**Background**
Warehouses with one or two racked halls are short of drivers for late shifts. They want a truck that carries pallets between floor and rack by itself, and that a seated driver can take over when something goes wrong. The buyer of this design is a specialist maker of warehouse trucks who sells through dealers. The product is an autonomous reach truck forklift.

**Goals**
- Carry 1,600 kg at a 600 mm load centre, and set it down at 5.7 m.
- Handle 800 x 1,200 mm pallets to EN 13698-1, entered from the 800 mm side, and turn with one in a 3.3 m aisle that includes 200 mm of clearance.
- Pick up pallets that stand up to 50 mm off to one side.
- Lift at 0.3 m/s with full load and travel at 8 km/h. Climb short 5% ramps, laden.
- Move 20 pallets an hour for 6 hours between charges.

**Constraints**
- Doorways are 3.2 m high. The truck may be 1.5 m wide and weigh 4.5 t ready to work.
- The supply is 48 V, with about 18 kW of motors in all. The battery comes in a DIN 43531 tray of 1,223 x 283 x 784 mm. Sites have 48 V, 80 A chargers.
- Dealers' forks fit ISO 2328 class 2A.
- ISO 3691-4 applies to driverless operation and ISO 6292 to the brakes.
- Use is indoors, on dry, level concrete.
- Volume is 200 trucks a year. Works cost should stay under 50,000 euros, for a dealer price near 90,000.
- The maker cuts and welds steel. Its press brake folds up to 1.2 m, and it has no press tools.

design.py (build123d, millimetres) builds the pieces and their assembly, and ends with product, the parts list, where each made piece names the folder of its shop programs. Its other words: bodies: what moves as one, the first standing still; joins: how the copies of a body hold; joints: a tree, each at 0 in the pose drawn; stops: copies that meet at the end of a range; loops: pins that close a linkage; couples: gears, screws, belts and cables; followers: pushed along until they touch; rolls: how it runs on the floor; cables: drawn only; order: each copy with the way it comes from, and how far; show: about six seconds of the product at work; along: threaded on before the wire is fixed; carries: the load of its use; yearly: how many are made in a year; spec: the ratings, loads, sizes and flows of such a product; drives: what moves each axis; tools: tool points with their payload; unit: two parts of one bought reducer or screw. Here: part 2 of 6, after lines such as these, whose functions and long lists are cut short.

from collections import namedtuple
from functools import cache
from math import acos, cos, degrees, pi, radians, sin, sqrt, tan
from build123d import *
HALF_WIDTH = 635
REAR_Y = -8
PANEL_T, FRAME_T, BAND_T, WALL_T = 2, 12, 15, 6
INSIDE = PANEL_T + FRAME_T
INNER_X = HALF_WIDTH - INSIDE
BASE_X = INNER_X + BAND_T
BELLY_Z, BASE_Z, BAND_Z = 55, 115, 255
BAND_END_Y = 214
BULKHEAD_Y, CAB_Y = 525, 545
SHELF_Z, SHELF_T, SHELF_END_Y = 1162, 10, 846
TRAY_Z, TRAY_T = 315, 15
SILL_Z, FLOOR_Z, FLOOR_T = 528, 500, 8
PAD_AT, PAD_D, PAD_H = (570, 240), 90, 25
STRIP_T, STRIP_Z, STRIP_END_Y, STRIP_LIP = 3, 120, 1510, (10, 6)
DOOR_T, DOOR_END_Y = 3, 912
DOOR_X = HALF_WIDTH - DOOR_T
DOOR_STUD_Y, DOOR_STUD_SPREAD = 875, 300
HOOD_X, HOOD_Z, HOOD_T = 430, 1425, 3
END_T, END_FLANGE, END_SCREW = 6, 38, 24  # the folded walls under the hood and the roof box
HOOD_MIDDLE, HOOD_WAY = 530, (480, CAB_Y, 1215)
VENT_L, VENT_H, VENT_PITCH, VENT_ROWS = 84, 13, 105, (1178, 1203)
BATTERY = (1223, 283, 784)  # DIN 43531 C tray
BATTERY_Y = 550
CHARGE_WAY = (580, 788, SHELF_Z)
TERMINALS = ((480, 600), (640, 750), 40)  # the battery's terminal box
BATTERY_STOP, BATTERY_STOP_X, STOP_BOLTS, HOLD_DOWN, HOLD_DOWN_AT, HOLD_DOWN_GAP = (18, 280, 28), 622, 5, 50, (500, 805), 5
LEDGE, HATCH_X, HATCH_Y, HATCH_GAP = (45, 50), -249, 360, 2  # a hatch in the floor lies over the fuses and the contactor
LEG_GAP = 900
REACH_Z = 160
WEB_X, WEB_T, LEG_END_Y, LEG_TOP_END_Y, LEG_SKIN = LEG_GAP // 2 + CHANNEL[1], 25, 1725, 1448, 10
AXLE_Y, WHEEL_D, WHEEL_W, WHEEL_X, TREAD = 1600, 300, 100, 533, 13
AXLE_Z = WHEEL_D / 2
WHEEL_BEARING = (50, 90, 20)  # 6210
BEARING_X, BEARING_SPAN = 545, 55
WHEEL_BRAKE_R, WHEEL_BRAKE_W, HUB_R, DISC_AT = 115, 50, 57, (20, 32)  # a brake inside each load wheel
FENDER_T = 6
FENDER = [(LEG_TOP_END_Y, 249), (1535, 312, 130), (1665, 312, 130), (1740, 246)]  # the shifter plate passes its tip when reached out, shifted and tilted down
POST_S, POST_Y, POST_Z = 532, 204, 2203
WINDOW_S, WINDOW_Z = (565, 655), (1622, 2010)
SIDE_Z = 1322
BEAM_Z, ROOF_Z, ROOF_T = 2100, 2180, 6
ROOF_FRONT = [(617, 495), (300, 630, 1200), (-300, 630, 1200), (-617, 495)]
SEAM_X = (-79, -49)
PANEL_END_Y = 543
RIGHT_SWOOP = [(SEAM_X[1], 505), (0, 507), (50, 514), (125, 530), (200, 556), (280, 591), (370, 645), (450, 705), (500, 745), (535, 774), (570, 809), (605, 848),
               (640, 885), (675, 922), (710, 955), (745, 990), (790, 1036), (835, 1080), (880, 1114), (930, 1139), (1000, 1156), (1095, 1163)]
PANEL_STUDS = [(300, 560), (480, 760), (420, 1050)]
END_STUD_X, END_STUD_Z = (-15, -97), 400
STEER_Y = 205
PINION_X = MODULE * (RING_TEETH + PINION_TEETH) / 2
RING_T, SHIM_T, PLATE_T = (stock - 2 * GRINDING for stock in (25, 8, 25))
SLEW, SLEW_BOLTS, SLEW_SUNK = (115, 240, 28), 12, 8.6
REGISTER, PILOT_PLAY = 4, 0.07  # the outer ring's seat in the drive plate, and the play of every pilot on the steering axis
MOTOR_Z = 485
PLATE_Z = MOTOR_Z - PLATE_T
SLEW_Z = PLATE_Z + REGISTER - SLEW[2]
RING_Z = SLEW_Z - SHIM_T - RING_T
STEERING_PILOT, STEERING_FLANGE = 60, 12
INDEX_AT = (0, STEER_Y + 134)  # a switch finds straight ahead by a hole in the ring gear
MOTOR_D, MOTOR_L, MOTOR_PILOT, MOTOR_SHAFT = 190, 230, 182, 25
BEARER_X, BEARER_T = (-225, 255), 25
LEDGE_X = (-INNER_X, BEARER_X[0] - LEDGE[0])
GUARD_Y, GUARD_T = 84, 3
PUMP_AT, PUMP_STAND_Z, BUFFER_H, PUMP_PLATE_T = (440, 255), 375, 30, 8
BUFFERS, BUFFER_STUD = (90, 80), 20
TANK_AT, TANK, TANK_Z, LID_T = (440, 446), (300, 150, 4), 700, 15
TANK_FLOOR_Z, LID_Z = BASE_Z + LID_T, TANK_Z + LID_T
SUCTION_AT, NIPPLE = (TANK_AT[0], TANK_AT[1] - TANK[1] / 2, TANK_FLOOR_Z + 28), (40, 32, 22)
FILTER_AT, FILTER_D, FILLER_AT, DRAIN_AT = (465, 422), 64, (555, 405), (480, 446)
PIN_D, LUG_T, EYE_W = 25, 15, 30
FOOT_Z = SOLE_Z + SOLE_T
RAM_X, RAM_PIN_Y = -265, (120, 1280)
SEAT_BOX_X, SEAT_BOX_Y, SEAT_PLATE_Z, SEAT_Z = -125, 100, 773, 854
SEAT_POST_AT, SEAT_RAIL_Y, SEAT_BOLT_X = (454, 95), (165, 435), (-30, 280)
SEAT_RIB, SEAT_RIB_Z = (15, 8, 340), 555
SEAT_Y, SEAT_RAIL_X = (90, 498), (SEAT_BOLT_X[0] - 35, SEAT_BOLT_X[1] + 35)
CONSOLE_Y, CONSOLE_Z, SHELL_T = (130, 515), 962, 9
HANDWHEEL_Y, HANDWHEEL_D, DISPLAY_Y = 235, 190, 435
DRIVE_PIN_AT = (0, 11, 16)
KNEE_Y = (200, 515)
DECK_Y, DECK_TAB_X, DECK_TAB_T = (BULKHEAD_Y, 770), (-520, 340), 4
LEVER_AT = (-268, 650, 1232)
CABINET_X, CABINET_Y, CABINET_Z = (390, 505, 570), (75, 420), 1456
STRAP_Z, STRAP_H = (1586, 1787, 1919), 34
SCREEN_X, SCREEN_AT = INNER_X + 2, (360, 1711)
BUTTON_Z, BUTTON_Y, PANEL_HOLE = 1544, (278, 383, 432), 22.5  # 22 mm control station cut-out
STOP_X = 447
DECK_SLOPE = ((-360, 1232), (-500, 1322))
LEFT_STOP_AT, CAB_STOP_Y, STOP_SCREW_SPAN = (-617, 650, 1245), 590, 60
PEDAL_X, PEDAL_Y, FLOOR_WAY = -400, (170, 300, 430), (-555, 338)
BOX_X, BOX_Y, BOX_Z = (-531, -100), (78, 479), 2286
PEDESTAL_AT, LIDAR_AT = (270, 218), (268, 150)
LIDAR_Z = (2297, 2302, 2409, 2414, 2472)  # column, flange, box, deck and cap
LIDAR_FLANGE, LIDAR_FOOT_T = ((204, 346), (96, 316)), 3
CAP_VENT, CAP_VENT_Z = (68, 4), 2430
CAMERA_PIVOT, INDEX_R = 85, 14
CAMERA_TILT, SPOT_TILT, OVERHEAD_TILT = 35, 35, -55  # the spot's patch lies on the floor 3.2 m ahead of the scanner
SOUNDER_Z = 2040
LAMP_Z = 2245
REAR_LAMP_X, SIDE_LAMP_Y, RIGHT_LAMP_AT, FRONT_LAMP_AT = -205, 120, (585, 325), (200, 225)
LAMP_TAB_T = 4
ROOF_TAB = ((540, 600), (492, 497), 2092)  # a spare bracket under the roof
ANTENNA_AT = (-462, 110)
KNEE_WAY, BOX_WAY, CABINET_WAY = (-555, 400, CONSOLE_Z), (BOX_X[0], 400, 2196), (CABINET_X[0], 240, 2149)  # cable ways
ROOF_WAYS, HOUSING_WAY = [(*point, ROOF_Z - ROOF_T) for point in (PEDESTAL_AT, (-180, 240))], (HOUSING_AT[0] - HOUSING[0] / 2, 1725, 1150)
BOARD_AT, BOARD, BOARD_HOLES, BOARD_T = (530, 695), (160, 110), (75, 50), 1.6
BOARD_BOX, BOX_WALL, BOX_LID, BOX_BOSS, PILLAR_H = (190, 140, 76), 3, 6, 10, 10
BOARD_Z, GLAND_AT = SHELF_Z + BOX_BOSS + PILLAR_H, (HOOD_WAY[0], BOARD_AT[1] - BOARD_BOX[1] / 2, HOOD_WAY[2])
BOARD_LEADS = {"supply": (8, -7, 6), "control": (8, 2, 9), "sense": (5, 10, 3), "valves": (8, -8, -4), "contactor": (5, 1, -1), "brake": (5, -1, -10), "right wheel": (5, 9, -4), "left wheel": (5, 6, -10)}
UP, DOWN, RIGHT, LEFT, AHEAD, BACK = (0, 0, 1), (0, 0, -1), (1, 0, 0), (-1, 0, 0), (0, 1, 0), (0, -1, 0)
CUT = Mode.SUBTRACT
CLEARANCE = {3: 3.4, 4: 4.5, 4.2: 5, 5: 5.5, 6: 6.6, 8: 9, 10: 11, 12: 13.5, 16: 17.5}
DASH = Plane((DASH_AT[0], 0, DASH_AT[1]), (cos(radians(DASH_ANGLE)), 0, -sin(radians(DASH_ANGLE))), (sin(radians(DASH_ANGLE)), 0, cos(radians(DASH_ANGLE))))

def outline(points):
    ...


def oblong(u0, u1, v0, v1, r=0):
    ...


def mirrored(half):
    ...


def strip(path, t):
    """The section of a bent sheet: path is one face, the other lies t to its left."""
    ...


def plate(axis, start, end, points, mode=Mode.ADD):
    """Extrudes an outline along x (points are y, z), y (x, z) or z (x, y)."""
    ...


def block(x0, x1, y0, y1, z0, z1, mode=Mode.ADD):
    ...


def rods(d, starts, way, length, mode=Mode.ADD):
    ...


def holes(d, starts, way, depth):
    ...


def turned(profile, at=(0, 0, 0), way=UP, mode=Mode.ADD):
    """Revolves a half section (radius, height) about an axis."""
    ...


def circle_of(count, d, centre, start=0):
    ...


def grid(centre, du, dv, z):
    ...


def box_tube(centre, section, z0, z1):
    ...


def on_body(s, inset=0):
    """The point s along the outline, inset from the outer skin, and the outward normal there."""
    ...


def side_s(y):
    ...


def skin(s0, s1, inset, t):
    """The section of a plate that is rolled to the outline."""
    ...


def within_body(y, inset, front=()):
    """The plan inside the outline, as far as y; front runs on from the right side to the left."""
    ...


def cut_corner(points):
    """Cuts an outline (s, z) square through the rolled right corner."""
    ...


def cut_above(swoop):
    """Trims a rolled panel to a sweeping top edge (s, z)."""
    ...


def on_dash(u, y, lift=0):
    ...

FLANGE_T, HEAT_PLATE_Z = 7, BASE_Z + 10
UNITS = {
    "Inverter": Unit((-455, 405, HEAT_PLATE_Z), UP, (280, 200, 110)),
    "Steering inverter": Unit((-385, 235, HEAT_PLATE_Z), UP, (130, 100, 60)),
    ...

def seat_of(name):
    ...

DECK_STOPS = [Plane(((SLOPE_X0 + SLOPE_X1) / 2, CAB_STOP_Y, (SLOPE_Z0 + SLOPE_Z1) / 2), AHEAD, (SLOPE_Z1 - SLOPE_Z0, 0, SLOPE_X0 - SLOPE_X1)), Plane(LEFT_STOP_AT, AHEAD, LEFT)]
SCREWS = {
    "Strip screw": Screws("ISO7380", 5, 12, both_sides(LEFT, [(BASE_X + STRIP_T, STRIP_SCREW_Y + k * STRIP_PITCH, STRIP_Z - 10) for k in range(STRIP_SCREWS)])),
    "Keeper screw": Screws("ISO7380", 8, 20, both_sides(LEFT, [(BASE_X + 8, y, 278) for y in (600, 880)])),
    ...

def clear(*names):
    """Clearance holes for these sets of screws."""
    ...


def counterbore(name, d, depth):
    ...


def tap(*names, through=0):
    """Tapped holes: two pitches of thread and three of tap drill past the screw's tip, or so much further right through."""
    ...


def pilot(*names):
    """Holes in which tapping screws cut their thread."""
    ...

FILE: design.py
def make_leg_side():
    with BuildPart() as part:
        plate("x", INNER_X, BASE_X, [(BAND_END_Y, BELLY_Z), (LEG_TOP_END_Y - 4, BELLY_Z), (LEG_TOP_END_Y - 4, BAND_Z, 15), (BAND_END_Y, BAND_Z)])
        tap("Strip screw", through=10)
    return part.part


def make_leg_top():
    with BuildPart() as part:
        block(LEG_GAP / 2, INNER_X, CAB_Y, LEG_TOP_END_Y - 4, BAND_Z - LEG_SKIN, BAND_Z)
    return part.part


def make_leg_sole():
    with BuildPart() as part:
        block(WEB_X + WEB_T, INNER_X, CAB_Y, LEG_TOP_END_Y - 4, BELLY_Z, BELLY_Z + LEG_SKIN)
    return part.part


def make_fender():
    with BuildPart() as part:
        plate("x", LEG_GAP / 2 + 5, HALF_WIDTH, strip(FENDER, FENDER_T))
    return part.part


def make_rubbing_strip():
    with BuildPart() as part:
        plate("x", BASE_X, BASE_X + STRIP_T, oblong(BAND_END_Y, STRIP_END_Y, BELLY_Z, STRIP_Z, 3))
        clear("Strip screw")
    return part.part


def make_strip_lip():
    with BuildPart() as part:
        block(BASE_X + STRIP_T, BASE_X + STRIP_T + STRIP_LIP[0], BAND_END_Y + 3, STRIP_END_Y - 3, BELLY_Z, BELLY_Z + STRIP_LIP[1])
    return part.part


def make_stability_pad():
    with BuildPart() as part:
        turned([(0, 0), (PAD_D / 2 - 4, 0), (PAD_D / 2, 4), (PAD_D / 2, PAD_H), (0, PAD_H)])
    return part.part


def make_wheel_axle():
    """The inner rings stand still under the load: they slide on, and the cap clamps them."""
    seat, end = (WHEEL_BEARING[0] - 0.03) / 2, BEARING_X + BEARING_SPAN + WHEEL_BEARING[2] - WEB_X - 0.5
    with BuildPart() as part:
        turned([(0, 1), (24, 1), (25, 2), (25, WEB_T), (30, WEB_T), (30, BEARING_X - WEB_X), (seat, BEARING_X - WEB_X), (seat, end - 1), (seat - 1, end), (0, end)])
        holes(16, [(0, 0, end)], DOWN, 28)
        holes(14, [(0, 0, end)], DOWN, 36)
    return part.part


def make_bearing_spacer():
    with BuildPart() as part:
        turned(oblong(25.25, 30, 0, BEARING_SPAN - WHEEL_BEARING[2]))
    return part.part


def make_wheel_cap():
    with BuildPart() as part:
        turned([(8.75, 0), (30, 0), (30, 2), (34, 2), (34, 6), (32, 8), (8.75, 8)])
    return part.part


def hub_spline(z0, z1, play=0, mode=Mode.ADD):
    """The load wheel's hub, with six teeth for its brake disc."""
    rods(2 * (HUB_R + play), [(0, 0, z0)], UP, z1 - z0, mode)
    for turn in (0, 60, 120):
        plate("z", z0, z1, Rot(0, 0, turn) * outline(oblong(-HUB_R - 4 - play, HUB_R + 4 + play, -6 - play, 6 + play)), mode)


def make_wheel_centre():
    """The outer rings sit in N7 seats, each against its shoulder; the brake lies in the hollow of the inner side."""
    rim, bore, hollow = WHEEL_D / 2 - TREAD, WHEEL_BEARING[1] / 2 - 0.01, WHEEL_BRAKE_W + 4
    first = BEARING_X - WHEEL_X + WHEEL_BEARING[2]
    second = BEARING_X - WHEEL_X + BEARING_SPAN
    with BuildPart() as part:
        turned([(0, hollow), (WHEEL_BRAKE_R + 5, hollow), (WHEEL_BRAKE_R + 5, 0), (rim, 0), (rim, WHEEL_W), (rim - 8, WHEEL_W), (rim - 18, WHEEL_W - 11), (0, WHEEL_W - 11)])
        hub_spline(6, hollow)
        turned([(0, 0), (bore, 0), (bore, first), (bore - 4, first), (bore - 4, second), (bore, second), (bore, WHEEL_W), (0, WHEEL_W)], mode=CUT)
        holes(30, [(0, 82, hollow)], UP, WHEEL_W)  # for a look at the brake
    return part.part


def make_wheel_brake():
    near, far = DISC_AT
    with BuildPart() as part:
        turned([(HUB_R + 7, 0), (WHEEL_BRAKE_R, 0), (WHEEL_BRAKE_R, WHEEL_BRAKE_W), (HUB_R + 7, WHEEL_BRAKE_W), (HUB_R + 7, far + 0.2), (95, far + 0.2), (95, near - 0.2), (HUB_R + 7, near - 0.2)],
               (WEB_X + WEB_T, AXLE_Y, AXLE_Z), RIGHT)
        clear("Wheel brake bolt")
    return part.part


def make_wheel_brake_disc():
    with BuildPart() as part:  # the disc pack is drawn as one
        rods(186, [(0, 0, DISC_AT[0])], UP, DISC_AT[1] - DISC_AT[0])
        hub_spline(*DISC_AT, 0.04, CUT)
    return part.part


def make_wheel_tyre():
    with BuildPart() as part:
        turned([(WHEEL_D / 2 - TREAD, 0), (WHEEL_D / 2, 0, 5), (WHEEL_D / 2, WHEEL_W, 5), (WHEEL_D / 2 - TREAD, WHEEL_W)])
    return part.part


def make_bearing_inner():
    with BuildPart() as part:
        turned([(WHEEL_BEARING[0] / 2, 0), (31, 0), (31, 6), (35, 6), (35, 14), (31, 14), (31, WHEEL_BEARING[2]), (WHEEL_BEARING[0] / 2, WHEEL_BEARING[2])])
    return part.part


def make_bearing_outer():
    with BuildPart() as part:
        turned(oblong(31.5, WHEEL_BEARING[1] / 2, 0, WHEEL_BEARING[2]))
        turned(oblong(31, 35.03, 5.97, 14.03), mode=CUT)
    return part.part


def make_drive_bearer():
    with BuildPart() as part:
        plate("x", BEARER_X[0], BEARER_X[0] + BEARER_T, oblong(60, BULKHEAD_Y, BASE_Z, PLATE_Z))
        plate("x", BEARER_X[0], BEARER_X[0] + BEARER_T, oblong(400, 500, 215, 425, 30), CUT)
        holes(40, [(BEARER_X[0], RAM_PIN_Y[0], REACH_Z)], RIGHT, BEARER_T)  # way in for the cylinder pin
        tap("Drive plate bolt")
    return part.part


def make_floor_ledge():
    """Drawn in its place on the bearer; its twin on the left frame has one hole to spare."""
    with BuildPart() as part:
        block(LEDGE_X[1], BEARER_X[0], 190, BULKHEAD_Y, FLOOR_Z - LEDGE[1], FLOOR_Z)
        tap("Floor screw", "Hatch screw")
    return part.part


def make_seat_ledge():
    with BuildPart() as part:
        block(-40, 280, BULKHEAD_Y - 25, BULKHEAD_Y, SEAT_PLATE_Z - 25, SEAT_PLATE_Z)
        tap("Seat plate screw", through=15)
    return part.part


def make_seat_post():
    with BuildPart() as part:
        rods(30, [(*SEAT_POST_AT, BASE_Z)], UP, SEAT_PLATE_Z - BASE_Z)
        tap("Seat post bolt")
    return part.part


def lug(height, r=26):
    """A clevis plate along x, its pin on the origin, standing on a face that lies height below."""
    with BuildPart() as part:
        plate("x", 0, LUG_T, mirrored([(r, -height), (r, r, r - 1)]))
        holes(PIN_D, [(0, 0, 0)], RIGHT, LUG_T)
        holes(6, [(LUG_T / 2, 0, r)], DOWN, r)  # set screw for the pin
    return part.part


def make_short_lug():
    return lug(REACH_Z - BASE_Z)


def make_tall_lug():
    return lug(REACH_Z - FOOT_Z)


def make_pump_stand():
    x, y = PUMP_AT
    with BuildPart() as part:
        plate("y", y - 100, y + 100, strip([(x + 130, BASE_Z), (x + 130, PUMP_STAND_Z, 18), (x + 70, PUMP_STAND_Z)], 8))
        plate("x", x + 120, x + 131, [(y - 25, 180, 12), (y + 25, 180, 12), (y + 55, 310, 12), (y - 55, 310, 12)], CUT)
        holes(8, grid(PUMP_AT, *BUFFERS, PUMP_STAND_Z), DOWN, 8)
    return part.part


def make_oil_tank():
    with BuildPart() as part:
        box_tube(TANK_AT, TANK, TANK_FLOOR_Z, TANK_Z)
        holes(NIPPLE[1], [SUCTION_AT], AHEAD, TANK[2])
    return part.part


def make_suction_nipple():
    outside, bore, long = NIPPLE
    with BuildPart() as part:
        turned(oblong(bore / 2, outside / 2, 0, long))
    return part.part


def tank_end(z):
    (x, y), (w, h, wall) = TANK_AT, TANK
    plate("z", z, z + LID_T, oblong(x - w / 2, x + w / 2, y - h / 2, y + h / 2, 2 * wall))


def make_tank_lid():
    """The filter's opening also serves to flush and clean the tank."""
    with BuildPart() as part:
        tank_end(TANK_Z)
        holes(FILTER_D + 1, [(*FILTER_AT, TANK_Z)], UP, LID_T)
        holes(20, [(*FILLER_AT, TANK_Z)], UP, LID_T)
        tap("Filter screw", through=5)
    return part.part


def make_tank_floor():
    with BuildPart() as part:
        tank_end(BASE_Z)
        holes(20, [(*DRAIN_AT, BASE_Z)], UP, LID_T)
    return part.part


def make_tank_ear():
    with BuildPart() as part:
        plate("y", TANK_AT[1] + TANK[1] / 2, BULKHEAD_Y, oblong(345, 595, TANK_Z - 30, LID_Z + 80, 8))
        clear("Tank screw")
    return part.part


def make_tray_rail():
    with BuildPart() as part:
        block(BASE_X - 30, BASE_X, CAB_Y, 935, BAND_Z, TRAY_Z - TRAY_T)
        tap("Keeper screw", through=20)
    return part.part


def make_battery_tray():
    with BuildPart() as part:
        block(-DOOR_X, DOOR_X, CAB_Y, SHELF_END_Y, TRAY_Z - TRAY_T, TRAY_Z)
        tap("Battery stop bolt", through=5)
    return part.part


DOOR_Z = (TRAY_Z + 2, SHELF_Z)
DOOR_STUDS = [(DOOR_X, DOOR_STUD_Y, sum(DOOR_Z) / 2 + v) for v in (-DOOR_STUD_SPREAD, DOOR_STUD_SPREAD)]


def make_battery_wall():
    with BuildPart() as part:
        plate("z", TRAY_Z, SHELF_Z - SHELF_T, strip(mirrored([(-DOOR_X, DOOR_END_Y - 7), (-DOOR_X, SHELF_END_Y - 10, 9)]), 4))
        holes(8, DOOR_STUDS, LEFT, 2 * DOOR_X)
        for x in range(-540, 541, 60):  # air for the battery
            for z in (TRAY_Z + 40, SHELF_Z - 150):
                plate("y", SHELF_END_Y - 11, SHELF_END_Y, oblong(x - 5, x + 5, z, z + 110, 5), CUT)
    return part.part


def make_shelf():
    with BuildPart() as part:
        block(-DOOR_X, DOOR_X, CAB_Y, SHELF_END_Y, SHELF_Z - SHELF_T, SHELF_Z)
        holes(36, [CHARGE_WAY], DOWN, SHELF_T)
        holes(20, [(*LEVER_AT[:2], SHELF_Z)], DOWN, SHELF_T)
        tap("Board box screw", through=3)
    return part.part


def make_battery_door():
    with BuildPart() as part:
        plate("x", DOOR_X, HALF_WIDTH, oblong(CAB_Y + 3, DOOR_END_Y, *DOOR_Z, 3))
    return part.part


def make_battery_stop():
    """Its five bolts are at their proof load when the battery bears on its top edge with 10 g."""
    wide, long, high = BATTERY_STOP
    with BuildPart() as part:
        block(BATTERY_STOP_X - wide / 2, BATTERY_STOP_X + wide / 2, BATTERY_Y + 1, BATTERY_Y + 1 + long, TRAY_Z, TRAY_Z + high)
        clear("Battery stop bolt")
    return part.part


def make_hold_down():
    """Keeps the battery from tipping over its stops."""
    (x, y), half = HOLD_DOWN_AT, HOLD_DOWN / 2
    with BuildPart() as part:
        block(x - half, x + half, y - half, y + half, TRAY_Z + BATTERY[2] + HOLD_DOWN_GAP, SHELF_Z - SHELF_T)
    return part.part


def make_battery_keeper():
    with BuildPart() as part:
        plate("x", BASE_X, BASE_X + 8, [(CAB_Y + 5, 260, 5), (935, 260, 5), (945, 392, 5), (800, 385, 130), (742, 312), (CAB_Y + 5, 312, 5)])
        clear("Keeper screw")
    return part.part


def make_battery():
    """Sealed, and charged where it stands; it is drawn out only for repair, by eye bolts in either end."""
    w, long, h = BATTERY
    with BuildPart() as part:
        plate("z", TRAY_Z, TRAY_Z + h, oblong(-w / 2, w / 2, BATTERY_Y, BATTERY_Y + long, 6))
        plate("z", TRAY_Z + h, TRAY_Z + h + TERMINALS[2], oblong(*TERMINALS[0], *TERMINALS[1], 6))
        for side in (1, -1):
            holes(16, [(side * w / 2, BATTERY_Y + long / 2, TRAY_Z + 120)], (-side, 0, 0), 30)
    return part.part


def vents(x0, x1, y):
    for z in VENT_ROWS:
        for start in (y, y + VENT_PITCH):
            plate("x", x0, x1, oblong(start, start + VENT_L, z - VENT_H / 2, z + VENT_H / 2, VENT_H / 2), CUT)


def make_hood_end():
    with BuildPart() as part:
        plate("x", HOOD_X + 10, DOOR_X - 12, strip([(CAB_Y, SHELF_Z), (CAB_Y, HOOD_Z - HOOD_T, 2 * END_T), (CAB_Y + END_FLANGE, HOOD_Z - HOOD_T)], -END_T))
        holes(12, [(583, CAB_Y, 1392)], AHEAD, END_T)
        holes(36, [HOOD_WAY], AHEAD, END_T)  # for the harness at the rear and the charging socket at the front
        tap("Hood screw", through=3)
    return part.part


def make_charging_socket():
    with BuildPart() as part:
        turned([(0, -30), (14, -30), (14, -20), (16, -20), (16, 1 - END_T), (17.8, 1 - END_T), (17.8, 0), (30, 0), (30, 25, 6), (0, 25)])
    return part.part


def make_hood():
    with BuildPart() as part:
        plate("y", CAB_Y + 1, SHELF_END_Y, strip([(HALF_WIDTH, SHELF_Z + 2), (HALF_WIDTH, HOOD_Z, 14), (HOOD_X, HOOD_Z)], HOOD_T))
        vents(DOOR_X - 1, HALF_WIDTH + 1, 644)
        clear("Hood screw")
    return part.part


# Body panels and guard


def side_frame(tab):
    """Side wall, corner post and roof arm, rolled from one plate; tab is a lug on the post's front edge."""
    x0, x1 = INNER_X - 1, HALF_WIDTH
    with BuildPart() as part:
        plate("z", BAND_Z, POST_Z + 12, skin(POST_S, side_s(570), PANEL_T, FRAME_T))
        plate("x", x0, x1, [(CAB_Y, 0), (CAB_Y, SIDE_Z), (270, SIDE_Z - 4, 90), (POST_Y, 1262), *tab, (POST_Y, BEAM_Z, 45), (497, BEAM_Z + 6), (567, POST_Z + 9), (POST_Y, POST_Z), (POST_Y, 2300), (700, 2300), (700, 0)], CUT)
        block(400, 700, -50, POST_Y, POST_Z, 2300, CUT)
        cut_corner([(POST_S - 6, POST_Z - 40), (POST_S, POST_Z - 40), (POST_S, POST_Z, 25), (POST_S + 40, POST_Z), (POST_S + 40, POST_Z + 5), (POST_S - 6, POST_Z + 5)])
        cut_corner(oblong(*WINDOW_S, *WINDOW_Z, 25))
        vents(x0, x1, 304)
        holes(8, [(x0, y, z) for y, z in PANEL_STUDS], RIGHT, 20)
    return part.part


def make_right_frame():
    return side_frame([])


def make_left_frame():
    with BuildPart() as part:
        add(side_frame([(POST_Y, 1497), (255, 1497, 6), (255, 1588, 6), (POST_Y, 1588)]).mirror(Plane.YZ))
        clear("Button box screw")
    return part.part


def make_rear_wall():
    with BuildPart() as part:
        plate("z", BAND_Z, SILL_Z, skin(-POST_S, POST_S, PANEL_T, WALL_T))
        for x, side in zip(END_STUD_X, (1, -1)):
            plate("y", REAR_Y, 10, oblong(x - side * 4, x + side * 32, END_STUD_Z - 4, END_STUD_Z + 4, 4), CUT)
    return part.part


def make_right_panel():
    with BuildPart() as part:
        plate("z", BAND_Z + 1, SHELF_Z + 20, skin(SEAM_X[1], side_s(PANEL_END_Y), 0, PANEL_T))
        cut_above(RIGHT_SWOOP)
    return part.part


def make_left_panel():
    with BuildPart() as part:
        plate("z", BAND_Z + 1, SHELF_Z, skin(-side_s(PANEL_END_Y), SEAM_X[0], 0, PANEL_T))
        plate("x", -700, 0, [(-50, 500), (235, 500, 25), (330, 1040, 300), (420, SHELF_Z - 2, 120), (600, SHELF_Z - 2), (600, 1300), (-50, 1300)], CUT)  # side sweep
    return part.part


def beam_blank():
    with BuildPart() as part:
        plate("z", BEAM_Z, ROOF_Z, skin(-POST_S, POST_S, PANEL_T, FRAME_T))
    return part.part


def make_rear_beam():
    with BuildPart() as part:
        add(beam_blank())
        for point, normal in (on_body(s) for s in (-290, -170)):  # spare fixing holes
            holes(6, [point + (0, 0, ROOF_Z - 14)], -normal, INSIDE + 1)
    return part.part


def make_front_beam():
    with BuildPart() as part:
        plate("z", BEAM_Z + 22, POST_Z, strip(ROOF_FRONT, -10))
    return part.part


def make_roof_plate():
    z0 = ROOF_Z - ROOF_T
    with BuildPart() as part:
        plate("z", z0, ROOF_Z, within_body(ROOF_FRONT[0][1] - 6, INSIDE, ROOF_FRONT))
        for x in (-60, 40, 140):  # sight slots
            plate("z", z0, ROOF_Z, oblong(x - 25, x + 25, 130, 580, 20), CUT)
        plate("z", z0, ROOF_Z, oblong(420, 540, 130, 380, 20), CUT)
        holes(36, ROOF_WAYS, UP, ROOF_T)
        tap("Computer screw", "Network switch screw", through=3)
    return part.part


def make_roof_rib():
    with BuildPart() as part:
        block(-5, 5, 45, 545, ROOF_Z - ROOF_T - 50, ROOF_Z - ROOF_T)
        holes(32, [(-5, 240, ROOF_Z - ROOF_T - 25)], RIGHT, 10)
    return part.part


def make_scanner_block():
    with BuildPart() as part:
        plate("y", REAR_Y - 21, REAR_Y - 1, oblong(-47, 47, 140, 248))
        holes(20, [(0, REAR_Y - 21, 205)], AHEAD, 20)
        tap("Scanner hood screw")
    return part.part


def make_scanner_shelf():
    x, y, z = UNITS["Scanner"].at
    with BuildPart() as part:
        plate("z", z - 5, z, mirrored([(45, REAR_Y - 21), (45, -91, 13)]))
        holes(47, [(x, y, z)], DOWN, 5)
        tap("Scanner screw", through=3)
    return part.part


HOOD_SLOPE = [(-97, 237), (-78, 237, 6), (REAR_Y - 1, 274)]


def make_scanner_hood():
    with BuildPart() as part:
        plate("z", 132, 280, strip(mirrored([(-50, REAR_Y - 1), (-50, -97, 16)]), 3))
        plate("x", -51, 51, [(-100, 237), *HOOD_SLOPE[1:], (REAR_Y - 1, 290), (-100, 290)], CUT)
        plate("x", -51, 51, [(-100, 168), (-42, 168, 8), (-34, 132), (-100, 132)], CUT)
        plate("y", -100, -90, oblong(-18, 12, 186, 204, 3), CUT)
        holes(5, [(-51, -55, 210)], RIGHT, 102)
        clear("Scanner hood screw")
    return part.part


def make_scanner_lid():
    with BuildPart() as part:
        plate("x", -50, 50, strip(HOOD_SLOPE, 2))
        for side in (1, -1):
            plate("z", 230, 245, [(side * 50, -81), (side * 50, -97, 16), (side * 34, -97), (side * 34, -99), (side * 52, -99), (side * 52, -81)], CUT)
    return part.part


# Cab


def make_floor():
    top = FLOOR_Z + FLOOR_T
    with BuildPart() as part:
        plate("z", FLOOR_Z, top, within_body(BULKHEAD_Y - 2, INSIDE + 2))
        block(SEAT_BOX_X + 4, 700, -50, 600, FLOOR_Z, top, CUT)
        plate("z", FLOOR_Z, top, oblong(-700, HATCH_X + HATCH_GAP, HATCH_Y - HATCH_GAP, 600, 8), CUT)
        clear("Floor screw")
        tap("Pedal screw", "Seat wall screw", through=3)
        holes(12, [(PEDAL_X, y, FLOOR_Z) for y in PEDAL_Y[:2]] + [(*FLOOR_WAY, FLOOR_Z)], UP, FLOOR_T)  # cable ways
    return part.part


def make_floor_hatch():
    """Four screws free it; it is lifted by its pedal."""
    with BuildPart() as part:
        plate("z", FLOOR_Z, FLOOR_Z + FLOOR_T, oblong(2 - INNER_X, HATCH_X, HATCH_Y, BULKHEAD_Y - 2, 6))
        clear("Hatch screw")
        tap("Pedal screw", through=3)
        holes(12, [(PEDAL_X, PEDAL_Y[2], FLOOR_Z)], UP, FLOOR_T)
    return part.part


def make_pedal():
    with BuildPart() as part:
        plate("z", 0, 4, oblong(-115, 115, -45, 45, 8))
        plate("y", -40, 40, [(-92, 4), (92, 4), (92, 12, 3), (-92, 30, 3)])
        holes(CLEARANCE[6], [(u, 0, 0) for u in (-105, 105)], UP, 4)
    return part.part


def make_seat_wall():
    z = FLOOR_Z + FLOOR_T
    with BuildPart() as part:
        plate("y", SEAT_BOX_Y, BULKHEAD_Y - 3, strip([(SEAT_BOX_X - 38, z), (SEAT_BOX_X + 4, z, 8), (SEAT_BOX_X + 4, SEAT_PLATE_Z)], 4))
        clear("Seat wall screw")
    return part.part


def make_seat_rib():
    (wide, t, long), x = SEAT_RIB, SEAT_BOX_X + 4
    with BuildPart() as part:
        block(x, x + wide, SEAT_BOX_Y, SEAT_BOX_Y + long, SEAT_RIB_Z, SEAT_RIB_Z + t)
    return part.part


def make_seat_plate():
    x, y = SEAT_POST_AT
    z0, z1 = SEAT_PLATE_Z, SEAT_PLATE_Z + 6
    with BuildPart() as part:
        plate("z", z0, z1, [(SEAT_BOX_X, SEAT_BOX_Y), (x - 60, SEAT_BOX_Y), (x - 25, y - 22, 10), (x + 22, y - 22, 20), (x + 22, y + 30, 20), (330, 230, 30), (330, BULKHEAD_Y - 1, 6), (SEAT_BOX_X, BULKHEAD_Y - 1)])
        plate("z", z0, z1, oblong(-85, 290, 200, 400, 25), CUT)
        clear("Seat plate screw", "Seat post bolt")
        counterbore("Seat bolt", 16, SEAT_Z - z0)  # for the bolts and their key
    return part.part


def make_seat_apron():
    z = SEAT_PLATE_Z + 6
    with BuildPart() as part:
        plate("y", SEAT_BOX_Y - 6, SEAT_BOX_Y, [(SEAT_BOX_X - 3, z - 105), (SEAT_BOX_X + 16, z - 105), (SEAT_BOX_X + 16, z - 50, 6), (370, z - 50), (370, z - 62), (385, z - 62), (385, z), (SEAT_BOX_X + 8, z, 6), (SEAT_BOX_X - 3, z - 50)])
        holes(24, [(204, SEAT_BOX_Y, z - 50)], BACK, 6)
    return part.part


def make_seat_rail():
    y, z0 = SEAT_RAIL_Y[0], SEAT_PLATE_Z + 6
    with BuildPart() as part:
        plate("x", *SEAT_RAIL_X, oblong(y - 20, y + 20, z0, SEAT_Z, 6))
        plate("x", *SEAT_RAIL_X, oblong(y - 17, y + 17, z0 + 3, SEAT_Z - 3, 3), CUT)
        clear("Seat bolt")
        counterbore("Seat bolt", 16, SEAT_Z - z0)
    return part.part


def make_tube_plug():
    half = (SEAT_Z - SEAT_PLATE_Z - 6) / 2
    with BuildPart() as part:  # its ribs are drawn as a plain shank
        plate("z", -3, 0, oblong(-19.5, 19.5, 0.5 - half, half - 0.5, 6))
        plate("z", 0, 12, oblong(-17.02, 17.02, 2.98 - half, half - 2.98, 3.02))
        plate("z", 0, 12, oblong(-15, 15, 5 - half, half - 5, 1), CUT)
    return part.part


def make_post_knuckle():
    with BuildPart() as part:
        turned([(6.75, 0), (16, 0), (16, 25), (15, 26), (6.75, 26)])
    return part.part


def make_seat():
    with BuildPart() as part:
        plate("y", *SEAT_Y, [(-111, SEAT_Z, 24), (385, SEAT_Z, 75), (428, 1428, 26), (354, 1428, 44), (318, 926, 22), (-111, 926, 24)])
        fillet([edge for face in part.faces().filter_by(Plane.XZ) for edge in face.edges()], 14)
        tap("Seat bolt")
    return part.part


def hollow_shell(points, y0, y1, r):
    """A solid of that side outline with rounded rims."""
    with BuildPart() as part:
        plate("y", y0, y1, points)
        fillet([edge for face in part.faces().filter_by(Plane.XZ) for edge in face.edges()], r)
    return part.part


def shrunk(points, t):
    """A closed outline, drawn anticlockwise, moved inward by t."""
    return list(reversed(strip([points[-1][:2], *points, points[0][:2]], t)[len(points) + 3:-1]))


def dash_point(u, *radius):
    return (*on_dash(u, 0)[::2], *radius)


CONSOLE = [(-588, CONSOLE_Z, 18), (-520, CONSOLE_Z, 18), (-455, 1225, 330), (-222, 1285, 22), dash_point(122, 24), dash_point(-158, 45), (-480, 1478, 45), (-588, 1400, 22)]
DECK = [(-617, SHELF_Z, 16), (HOOD_X - 2, SHELF_Z, 16), (HOOD_X - 2, HOOD_Z, 16), (140, HOOD_Z, 160), (-180, 1232, 90), *[(*point, 70) for point in DECK_SLOPE], (-617, 1322, 16)]


def console_body(inset=0):
    return hollow_shell(shrunk(CONSOLE, inset), CONSOLE_Y[0] + inset, CONSOLE_Y[1] - inset, 14 - inset)


def deck_body(inset=0):
    return hollow_shell(shrunk(DECK, inset), DECK_Y[0] + inset, DECK_Y[1] - inset, 12 - inset)


def make_console():
    with BuildPart() as part:
        add(console_body())
        add(console_body(SHELL_T), mode=CUT)
        pilot("Console screw", "Console foot screw", "Dash screw")
        holes(12, [on_dash(0, HANDWHEEL_Y, 1), on_dash(-75, DISPLAY_Y, 1)], -DASH.z_dir, SHELL_T + 5)  # cable ways
        holes(22, [KNEE_WAY], UP, SHELL_T + 1)
    return part.part


def make_deck():
    with BuildPart() as part:
        add(deck_body())
        add(deck_body(SHELL_T), mode=CUT)
        pilot("Deck screw", "Lever screw", "Deck stop screw")
        for seat in DECK_STOPS:
            holes(PANEL_HOLE, [seat.origin], -seat.z_dir, SHELL_T + 1)
        holes(20, [(*LEVER_AT[:2], SHELF_Z)], UP, 80)  # cable way
    return part.part


def make_deck_tab():
    x = DECK_TAB_X[0]
    with BuildPart() as part:
        plate("y", DECK_Y[1], DECK_Y[1] + DECK_TAB_T, [(x - 25, SHELF_Z), (x + 25, SHELF_Z), (x + 25, SHELF_Z + 115, 8), (x - 25, SHELF_Z + 115, 8)])
        clear("Deck screw")
    return part.part


KNEE = [(-INNER_X, CONSOLE_Z), (-530, CONSOLE_Z, 6), (-530, 755, 6), (-INNER_X + 3, 676)]


def make_knee_cover():
    with BuildPart() as part:
        plate("y", *KNEE_Y, strip(KNEE, -3))
        holes(16, [KNEE_WAY], DOWN, 3)
        clear("Console foot screw")
        slope = Vector(KNEE[3][0] - KNEE[2][0], 0, KNEE[3][1] - KNEE[2][1]).normalized()
        face = Plane((KNEE[2][0], 400, KNEE[2][1]), slope, slope.cross(Vector(AHEAD)))
        extrude(face * outline(oblong(25, 100, -12, 12, 12)), 5, both=True, mode=CUT)
    return part.part


def make_knee_end():
    with BuildPart() as part:
        plate("y", KNEE_Y[0] - 3, KNEE_Y[0], [*KNEE, (-INNER_X, KNEE[3][1])])
    return part.part


def make_knee_foot():
    """Carries the console, and is screwed to the bulkhead from the cab."""
    with BuildPart() as part:
        plate("y", KNEE_Y[1], BULKHEAD_Y, [(-INNER_X, KNEE[3][1]), KNEE[3], (-530, KNEE[2][1]), (-490, KNEE[2][1], 8), (-490, 1140, 8), (-590, 1140, 8), (-590, CONSOLE_Z), (-INNER_X, CONSOLE_Z)])
        clear("Knee screw", "Console screw")
    return part.part


def make_steering_sensor():
    with BuildPart() as part:
        plate("z", 0, 4, oblong(-30, 30, -50, 50, 20))
        rods(60, [(0, 0, 4)], UP, 10)
        turned([(0, 4), (6.02, 4), (6.02, 7), (12.02, 7), (12.02, 11), (6.02, 11), (6.02, 14), (0, 14)], mode=CUT)
        holes(CLEARANCE[4.2], [(0, v, 0) for v in (-42, 42)], UP, 4)
    return part.part


def make_steering_shaft():
    with BuildPart() as part:
        turned([(0, 4.05), (6, 4.05), (6, 7.05), (12, 7.05), (12, 10.95), (6, 10.95), (6, 14.2), (15, 14.2), (15, 16), (5.97, 16), (5.97, 24.5), (0, 24.5)])
        rods(4, [DRIVE_PIN_AT], UP, 6)
        holes(5, [(0, 0, 24.5)], DOWN, 10)
    return part.part


def make_handwheel():
    r = HANDWHEEL_D / 2
    with BuildPart() as part:
        turned([(6, 16), (r - 4, 16), (r, 20), (r, 30), (r - 4, 34), (7, 34), (7, 29), (2.75, 29), (2.75, 25), (6, 25)])
        holes(5, [(0, -60, 34)], DOWN, 18)
        holes(4.1, [DRIVE_PIN_AT], UP, 7)
    return part.part


def make_wheel_knob():
    with BuildPart() as part:
        turned([(2.75, 0), (11, 0), (17, 8), (17, 16), (14, 19), (5, 19), (5, 12), (2.75, 12)])
    return part.part


def make_display():
    with BuildPart() as part:
        plate("z", 0, 4, oblong(-42, 42, -68, 68, 4))
        holes(CLEARANCE[4.2], [(0, v, 0) for v in (-58, 58)], UP, 4)
    return part.part


def make_lever_module():
    with BuildPart() as part:
        plate("z", 0, 4, oblong(-45, 45, -95, 95, 8))
        plate("z", 4, 14, oblong(-38, 38, -74, 74, 8))
        for k in range(4):
            y = 36 * (k - 1.5)
            plate("y", y - 9, y + 9, [(-8, 14), (8, 14), (2, 46, 3), (-12, 46, 3)])
        holes(CLEARANCE[4.2], [(0, v, 0) for v in (-85, 85)], UP, 4)
    return part.part


def make_cabinet():
    (x0, _, x2), (y0, y1) = CABINET_X, CABINET_Y
    with BuildPart() as part:
        plate("z", CABINET_Z, ROOF_Z - ROOF_T, strip([(x0, y0), (x0, y1, 6), (x2, y1)], -3))
        for z in range(1560, 1921, 30):
            plate("y", y1 - 4, y1 + 1, oblong(425, 485, z - 4, z + 4, 4), CUT)
        holes(32, [CABINET_WAY], RIGHT, 3)
        holes(4, [(x0, y, z) for y in (127, 188) for z in (1712, 1876)], RIGHT, 3)  # spare fixing holes
        tap("Safety controller screw", "Fuse block screw", through=3)
    return part.part

def make_cabinet_strap():
    (x0, x1, _), (y0, y1) = CABINET_X, CABINET_Y
    with BuildPart() as part:
        plate("z", 0, STRAP_H, strip([(x0 + 3, y0), (x1, y0, 10), (x1, y1 - 3)], 5))
    return part.part


def make_stop_plate():
    with BuildPart() as part:
        plate("y", CABINET_Y[0], CABINET_Y[0] + 3, oblong(CABINET_X[0] + 3, CABINET_X[1] - 10, CABINET_Z, STRAP_Z[0]))
        holes(PANEL_HOLE, [(STOP_X, CABINET_Y[0], BUTTON_Z)], AHEAD, 3)
    return part.part


def make_screen_frame():
    x0, x1 = SCREEN_X, SCREEN_X + 5
    with BuildPart() as part:
        plate("x", x0, x1, [(POST_Y, 1510), (462, 1510, 8), (462, 1578, 8), (285, 1578), (285, 1650), (498, 1650, 5), (498, 1772, 5), (285, 1772), (285, 1940), (376, 1940, 5), (376, 2020, 5), (POST_Y, 2020)])
        for z0, z1 in ((1620, 1785), (1821, 1917), (1953, 2005)):
            plate("x", x0, x1, oblong(POST_Y + 10, 248, z0, z1, 5), CUT)
        holes(PANEL_HOLE, [(x0, y, BUTTON_Z) for y in BUTTON_Y], RIGHT, 5)
        holes(20, [(x0, *SCREEN_AT), (x0, *UNITS["Radio"].at[1:])], RIGHT, 5)  # cable ways
        holes(5, [(x0, 485, SCREEN_AT[1] + v) for v in (-41, 41)], RIGHT, 5)  # spare fixing holes
        clear("Screen screw")
        tap("Radio screw", through=3)
    return part.part


def make_screen():
    (y, z), x = SCREEN_AT, SCREEN_X + 5
    with BuildPart() as part:
        plate("x", x, x + 22, oblong(y - 125, y + 92, z - 75, z + 75, 5))
        block(x + 20, x + 22, y - 92, y + 66, z - 45, z + 45, CUT)
        tap("Screen screw")
    return part.part


def make_screen_glass():
    (y, z), x = SCREEN_AT, SCREEN_X + 25
    with BuildPart() as part:
        block(x, x + 1.5, y - 92, y + 66, z - 45, z + 45)
    return part.part


BOX_LAMP_AT = (-596, 195, 1523)


def make_button_box():
    with BuildPart() as part:
        plate("y", BOX_LAMP_AT[1], 270, oblong(-INNER_X, -565, 1493, 1592, 4))
        tap("Button box screw")
    return part.part


def make_box_lamp():
    with BuildPart() as part:
        turned([(0, 0), (10, 0), (10, 8, 5), (0, 8)])
    return part.part


def panel_part(head):
    """A 22 mm panel device: the head stands on z = 0, the threaded neck and contacts go down."""
    with BuildPart() as part:
        turned([(0, -42), (9, -42), (9, -18), (11, -18), (11, 0), *head])
    return part.part


MUSHROOM = [(15, 10), (11, 12), (11, 18), (21, 20), (21, 34, 9), (0, 36)]


def make_stop_button():
    return panel_part([(15, 0), *MUSHROOM])


def make_deck_stop():
    """One faces the driver beside the levers, the other the truck's left; a flange holds them, as no hand gets inside the deck."""
    half = STOP_SCREW_SPAN / 2
    with BuildPart() as part:
        turned([(0, -35), (11, -35), (11, 0), (15, 0), *MUSHROOM])
        plate("z", 0, 4, oblong(-half - 8, half + 8, -22, 22, 8))
        holes(CLEARANCE[4.2], [(u, 0, 0) for u in (-half, half)], UP, 4)
    return part.part


def make_start_button():
    return panel_part([(20, 0), (20, 10, 6), (0, 12)])


def make_key_switch():
    return panel_part([(15, 0), (15, 10), (4, 12), (4, 34), (0, 34)])


def make_signal_lamp():
    return panel_part([(25, 0), (27, 14), (27, 44, 26), (0, 44)])


# Roof equipment


def make_box_wall():
    x = BOX_X[0]
    with BuildPart() as part:
        plate("y", BOX_Y[0] + 6, BOX_Y[1] - 6, strip([(x, ROOF_Z), (x, BOX_Z - 2, 2 * END_T), (x + END_FLANGE, BOX_Z - 2)], -END_T))
        holes(PANEL_HOLE, [(x, SIDE_LAMP_Y, LAMP_Z)], RIGHT, END_T)
        holes(16, [BOX_WAY], RIGHT, END_T)
        tap("Roof box screw", through=3)
    return part.part


def make_box_cover():
    y0, y1 = BOX_Y
    with BuildPart() as part:
        plate("x", *BOX_X, strip([(y0, ROOF_Z + 1), (y0, BOX_Z, 4), (y1, BOX_Z, 4), (y1, ROOF_Z + 1)], -2))
        holes(40, [(-320, y0, 2230)], AHEAD, 2)
        holes(PANEL_HOLE, [(REAR_LAMP_X, y0, LAMP_Z)], AHEAD, 2)
        holes(CLEARANCE[6], [(*ANTENNA_AT, BOX_Z)], DOWN, 2)
        for x in range(-470, -150, 40):  # air slots
            plate("y", y1 - 3, y1 + 1, oblong(x - 4, x + 4, 2205, 2260, 4), CUT)
        clear("Roof box screw")
    return part.part


def make_antenna():
    with BuildPart() as part:
        turned([(0, -12), (3, -12), (3, 0), (8, 0), (7, 42, 3), (0, 42)])
    return part.part


def make_lamp_tab():
    with BuildPart() as part:
        plate("x", -LAMP_TAB_T, 0, mirrored([(28, ROOF_Z), (28, LAMP_Z + 28, 27)]))
        holes(PANEL_HOLE, [(0, 0, LAMP_Z)], LEFT, LAMP_TAB_T)
    return part.part


def make_roof_tab():
    (x0, x1), (y0, y1), z = ROOF_TAB
    with BuildPart() as part:
        plate("y", y0, y1, [(x0, ROOF_Z - ROOF_T), (x0, z, 3), (x1, z, 3), (x1, ROOF_Z - ROOF_T)])
        holes(9, [((x0 + x1) / 2 + u, y0, z + 11) for u in (-12, 12)], AHEAD, y1 - y0)
    return part.part


def make_camera_cheek():
    with BuildPart() as part:
        plate("x", 25, 28, mirrored([(24, 0), (24, 30), (12, CAMERA_PIVOT + 14, 8)]))
        holes(CLEARANCE[5], [(25, 0, CAMERA_PIVOT)], RIGHT, 3)
        holes(CLEARANCE[4], [(25, 0, CAMERA_PIVOT - INDEX_R)], RIGHT, 3)
    return part.part


def index_hole(tilt):
    """Where the index screw enters a camera, lamp or sensor that is set to this tilt."""
    return (25, -INDEX_R * sin(radians(tilt)), -INDEX_R * cos(radians(tilt)))


def bracket_holes(tilt):
    holes(4, [index_hole(tilt)], LEFT, 10)
    for side in (1, -1):
        holes(5, [(side * 25, 0, 0)], (-side, 0, 0), 10)


def make_camera():
    with BuildPart() as part:
        plate("x", -25, 25, oblong(-30, 26, -24, 24, 5))
        rods(30, [(0, -30, 0)], BACK, 4)
        bracket_holes(CAMERA_TILT)
    return part.part


def make_spot_lamp():
    with BuildPart() as part:
        plate("x", -25, 25, [(-20, -20, 5), (20, -20, 5), (20, 20, 10), (-8, 66, 5), (-20, 66)])
        turned([(0, 14), (42, 14, 12), (42, 74, 2), (38, 74), (38, 72), (0, 72)], (0, 0, 52), BACK)
        bracket_holes(SPOT_TILT)
    return part.part


def make_overhead_sensor():
    """Looks up ahead of the truck, for door heads and beams that the mast would strike."""
    with BuildPart() as part:
        plate("x", -25, 25, oblong(-26, 20, -20, 20, 5))
        turned([(0, 26), (18, 26), (18, 72, 2), (12, 72), (12, 70), (0, 70)], way=BACK)
        bracket_holes(OVERHEAD_TILT)
    return part.part


def sounder_tab(half, drop):
    top = ROOF_Z - ROOF_T
    with BuildPart() as part:
        plate("y", 0, 5, mirrored([(half, top), (half, drop - half, half - 0.5)]))
        holes(CLEARANCE[5], [(u, 0, drop) for u in (-18, 18)], AHEAD, 5)
    return part.part


def make_rear_tab():
    return sounder_tab(32, SOUNDER_Z)


def make_front_tab():
    return sounder_tab(66, SOUNDER_Z + 15)


def make_sounder():
    with BuildPart() as part:
        turned([(0, 0), (66, 0), (66, 12, 6), (38, 18), (36, 55, 20), (14, 78, 8), (0, 78)], way=BACK)
        holes(5, [(u, 0, 0) for u in (-18, 18)], BACK, 10)
    return part.part


def make_lidar_column():
    with BuildPart() as part:
        box_tube(PEDESTAL_AT, (50, 80, 4), ROOF_Z, LIDAR_Z[0])
    return part.part


def lidar_plate(z0, z1):
    plate("z", z0, z1, oblong(*LIDAR_FLANGE[0], *LIDAR_FLANGE[1], 6))
    holes(36, [(*PEDESTAL_AT, z0)], UP, z1 - z0)  # cable way


def make_lidar_flange():
    with BuildPart() as part:
        lidar_plate(*LIDAR_Z[:2])
        tap("Lidar foot screw", through=3)
    return part.part


def make_lidar_foot():
    with BuildPart() as part:
        lidar_plate(LIDAR_Z[1], LIDAR_Z[1] + LIDAR_FOOT_T)
        clear("Lidar foot screw")
    return part.part


def make_lidar_box():
    with BuildPart() as part:
        box_tube((275, 218), (100, 180, 4), LIDAR_Z[1] + LIDAR_FOOT_T, LIDAR_Z[2])
        holes(25, [(285, 128, 2383)], AHEAD, 4)
    return part.part


def make_lidar_deck():
    with BuildPart() as part:
        plate("z", *LIDAR_Z[2:4], oblong(188, 348, 102, 333, 14))
        holes(60, [(*PEDESTAL_AT, LIDAR_Z[2])], UP, 5)
        holes(6, [(x, y, LIDAR_Z[2]) for (x, y, _), _ in SCREWS["Lidar foot screw"].places], UP, 5)  # ways for the driver
        tap("Lidar cap screw", through=3)
    return part.part


def cap_body(inset=0):
    with BuildPart() as part:
        extrude(Plane.XY.offset(LIDAR_Z[3]) * outline(oblong(186 + inset, 350 - inset, 100 + inset, 335 - inset, 16 - inset)), LIDAR_Z[4] - LIDAR_Z[3] - inset, taper=1)
        fillet(part.edges().group_by(Axis.Z)[-1], 5 - inset)
    return part.part


def cap_outside():
    """The cap with four wells for its screws."""
    z0, z1 = LIDAR_Z[3:]
    with BuildPart() as part:
        add(cap_body())
        for point, _ in SCREWS["Lidar cap screw"].places:
            turned([(0, 3), (5.5, 3), (6.5, z1 - z0), (0, z1 - z0)], (*point[:2], z0), mode=CUT)
    return part.part


def cap_vent():
    """The slide that forms the vent in the cap's rear wall."""
    (x, y), (long, high) = LIDAR_AT, CAP_VENT
    with BuildPart() as part:
        plate("y", y - 100, y, oblong(x - long / 2, x + long / 2, CAP_VENT_Z - high / 2, CAP_VENT_Z + high / 2, high / 2 - 0.1))
        add(cap_body(3), mode=CUT)
    return part.part


def make_lidar_cap():
    z0, z1 = LIDAR_Z[3:]
    with BuildPart() as part:
        add(cap_body())
        add(cap_body(3), mode=CUT)
        for point, _ in SCREWS["Lidar cap screw"].places:
            turned([(0, 0), (7.8, 0), (8.8, z1 - z0 - 2), (0, z1 - z0 - 2)], (*point[:2], z0))
        add(cap_outside(), mode=Mode.INTERSECT)
        add(cap_vent(), mode=CUT)
        holes(14, [(*LIDAR_AT, z1)], DOWN, 3)  # cable way
        clear("Lidar screw", "Lidar cap screw")
    return part.part


def make_lidar():
    (x, y), z = LIDAR_AT, LIDAR_Z[4]
    with BuildPart() as part:
        plate("z", z, z + 34, oblong(x - 33, x + 33, y - 33, y + 33, 6))
        turned([(0, 34), (29, 34), (26, 50), (0, 50)], (x, y, z))
        for v in range(-21, 8, 7):  # cooling ribs
            for side in (1, -1):
                block(x + side * 33 - 2, x + side * 33 + 2, y + v - 1.5, y + v + 1.5, z + 5, z + 34, CUT)
        turned([(0, 0), (6, 0), (6, 4), (7.5, 4), (7.5, 12), (0, 12)], (x + 33, y + 19, z + 12), RIGHT)  # capped M12 service socket
        tap("Lidar screw")
    return part.part


def make_lidar_dome():
    with BuildPart() as part:
        turned([(0, 0), (23, 0), (23, 27, 22), (0, 27)])
    return part.part


def cased_unit(name, studs=0):
    """A bought unit on its flange, with studs for its heavy cables."""
    long, wide, high = UNITS[name].size
    seat = seat_of(name)
    with BuildPart() as part:
        extrude(seat * outline(oblong(-long / 2, long / 2, -wide / 2, wide / 2, 4)), FLANGE_T, dir=seat.z_dir)
        extrude(seat * outline(oblong(14 - long / 2, long / 2 - 14, -wide / 2, wide / 2, 4)), high, dir=seat.z_dir)
        if studs:
            rods(14, [seat.from_local_coords(((k - (studs - 1) / 2) * 30, 0, high)) for k in range(studs)], seat.z_dir, 12)
        if name == "Scanner":
            rods(46, [seat.origin], DOWN, 55)
        if name == "Battery plug":  # its handle
            x, y, z = seat.from_local_coords((0, 50, high))
            plate("z", z - 8, z + 8, Pos(x, y) * outline(strip(mirrored([(-40, 0), (-40, -40, 12)]), 8)))
        clear(f"{name} screw")
    return part.part


def make_heat_plate():
    with BuildPart() as part:
        plate("z", BASE_Z, HEAT_PLATE_Z, oblong(-605, -305, 158, 515, 8))
        clear("Heat plate screw")
        tap("Inverter screw", "Steering inverter screw", "Converter screw", through=3)
    return part.part


def make_valve_board():
    with BuildPart() as part:
        plate("z", 0, BOARD_T, oblong(-BOARD[0] / 2, BOARD[0] / 2, -BOARD[1] / 2, BOARD[1] / 2))
        holes(3.2, grid((0, 0), *BOARD_HOLES, 0), UP, BOARD_T)
    return part.part


def make_board_pillar():
    with BuildPart() as part:
        plate("z", 0, PILLAR_H, [p[:2] for p in circle_of(6, 6.3, (0, 0, 0))])
        rods(3, [(0, 0, 0)], DOWN, 6)
        holes(3, [(0, 0, PILLAR_H)], DOWN, 7)
    return part.part


def board_box_plan(inset=0):
    (x, y), (long, wide, _) = BOARD_AT, BOARD_BOX
    return oblong(x - long / 2 + inset, x + long / 2 - inset, y - wide / 2 + inset, y + wide / 2 - inset, 7 - inset)


def make_board_box():
    top = SHELF_Z + BOARD_BOX[2]
    with BuildPart() as part:
        plate("z", SHELF_Z, top, board_box_plan())
        for (x, y, z), _ in SCREWS["Board box screw"].places:  # its feet
            plate("z", SHELF_Z, z, oblong(x - 15, x + 15, y - 12, y + 12, 3))
        plate("z", SHELF_Z + BOX_WALL, top, board_box_plan(BOX_WALL), CUT)
        rods(12, [(x, y, SHELF_Z) for (x, y, _), _ in SCREWS["Board lid screw"].places], UP, BOARD_BOX[2])
        rods(8, grid(BOARD_AT, *BOARD_HOLES, SHELF_Z), UP, BOX_BOSS)
        holes(3, grid(BOARD_AT, *BOARD_HOLES, SHELF_Z + BOX_BOSS), DOWN, 7.5)
        holes(36, [GLAND_AT], AHEAD, BOX_WALL)
        clear("Board box screw")
        tap("Board lid screw")
    return part.part


def make_board_lid():
    z = SHELF_Z + BOARD_BOX[2]
    with BuildPart() as part:  # its gasket is drawn as part of it
        plate("z", z, z + BOX_LID, board_box_plan())
        plate("z", z, z + BOX_LID - BOX_WALL, [(*p[:2], 25) for p in board_box_plan(6)], CUT)
        clear("Board lid screw")
    return part.part


def make_board_gland():
    x, y, z = GLAND_AT
    with BuildPart() as part:
        turned([(0, -6), (20, -6), (20, 0), (18, 0), (18, BOX_WALL), (19.5, BOX_WALL), (18, BOX_WALL + 3), (0, BOX_WALL + 3)], GLAND_AT, AHEAD)
        for d, u, v in BOARD_LEADS.values():
            holes(d, [(x + u, y - 6, z + v)], AHEAD, BOX_WALL + 9)
    return part.part


def make_wire_encoder():
    with BuildPart() as part:
        plate("z", 0, 36, oblong(-30, 30, -18, 18, 4))
        holes(6, [(u, 0, 0) for u in (-20, 20)], UP, 13)
    return part.part


# Drive and steering


def drive_blank(stock=0, bores=0):
    """The plate as cut, with so much left on its faces and in its two bores."""
    with BuildPart() as part:
        plate("z", PLATE_Z - stock, MOTOR_Z + stock, oblong(BEARER_X[0] + 1, BEARER_X[1] + BEARER_T, 62, 398, 8))
        for x, d in ((0, MOTOR_PILOT), (PINION_X, STEERING_PILOT)):
            holes(d + PILOT_PLAY - 2 * bores, [(x, STEER_Y, PLATE_Z - 1)], UP, PLATE_T + 2)
        holes(12, [(*INDEX_AT, PLATE_Z - 1)], UP, PLATE_T + 2)
        clear("Drive plate bolt")
        tap("Outer ring bolt", "Motor bolt", "Steering motor bolt", through=15)
        tap("Gear guard screw", through=18)
    return part.part


def make_drive_plate():
    """The bearing's register and the traction motor's pilot are ground in one set-up."""
    with BuildPart() as part:
        add(drive_blank())
        holes(SLEW[1] + PILOT_PLAY, [(0, STEER_Y, PLATE_Z)], UP, REGISTER)
    return part.part


def make_index_switch():
    nut_z = MOTOR_Z - RING_Z - RING_T - 2
    with BuildPart() as part:
        turned([(0, -nut_z), (6, -nut_z), (6, 0), (8.5, 0), (8.5, 4), (6, 4), (6, 16), (0, 16)])
    return part.part


def make_gear_guard():
    """Shuts the gap between the drive plate and the rear wall, over the ring gear."""
    with BuildPart() as part:
        plate("z", MOTOR_Z, MOTOR_Z + GUARD_T, oblong(SEAT_BOX_X, BEARER_X[1], REAR_Y + 15, GUARD_Y, 5))
        clear("Gear guard screw")
    return part.part


def make_slew_outer():
    with BuildPart() as part:
        turned([(89.5, 0), (SLEW[1] / 2, 0), (SLEW[1] / 2, SLEW[2]), (89.5, SLEW[2]), (89.5, 20.03), (95.53, 14), (89.5, 7.97)], (0, STEER_Y, SLEW_Z))
        clear("Outer ring bolt")
        counterbore("Outer ring bolt", 14, SLEW_SUNK)
    return part.part
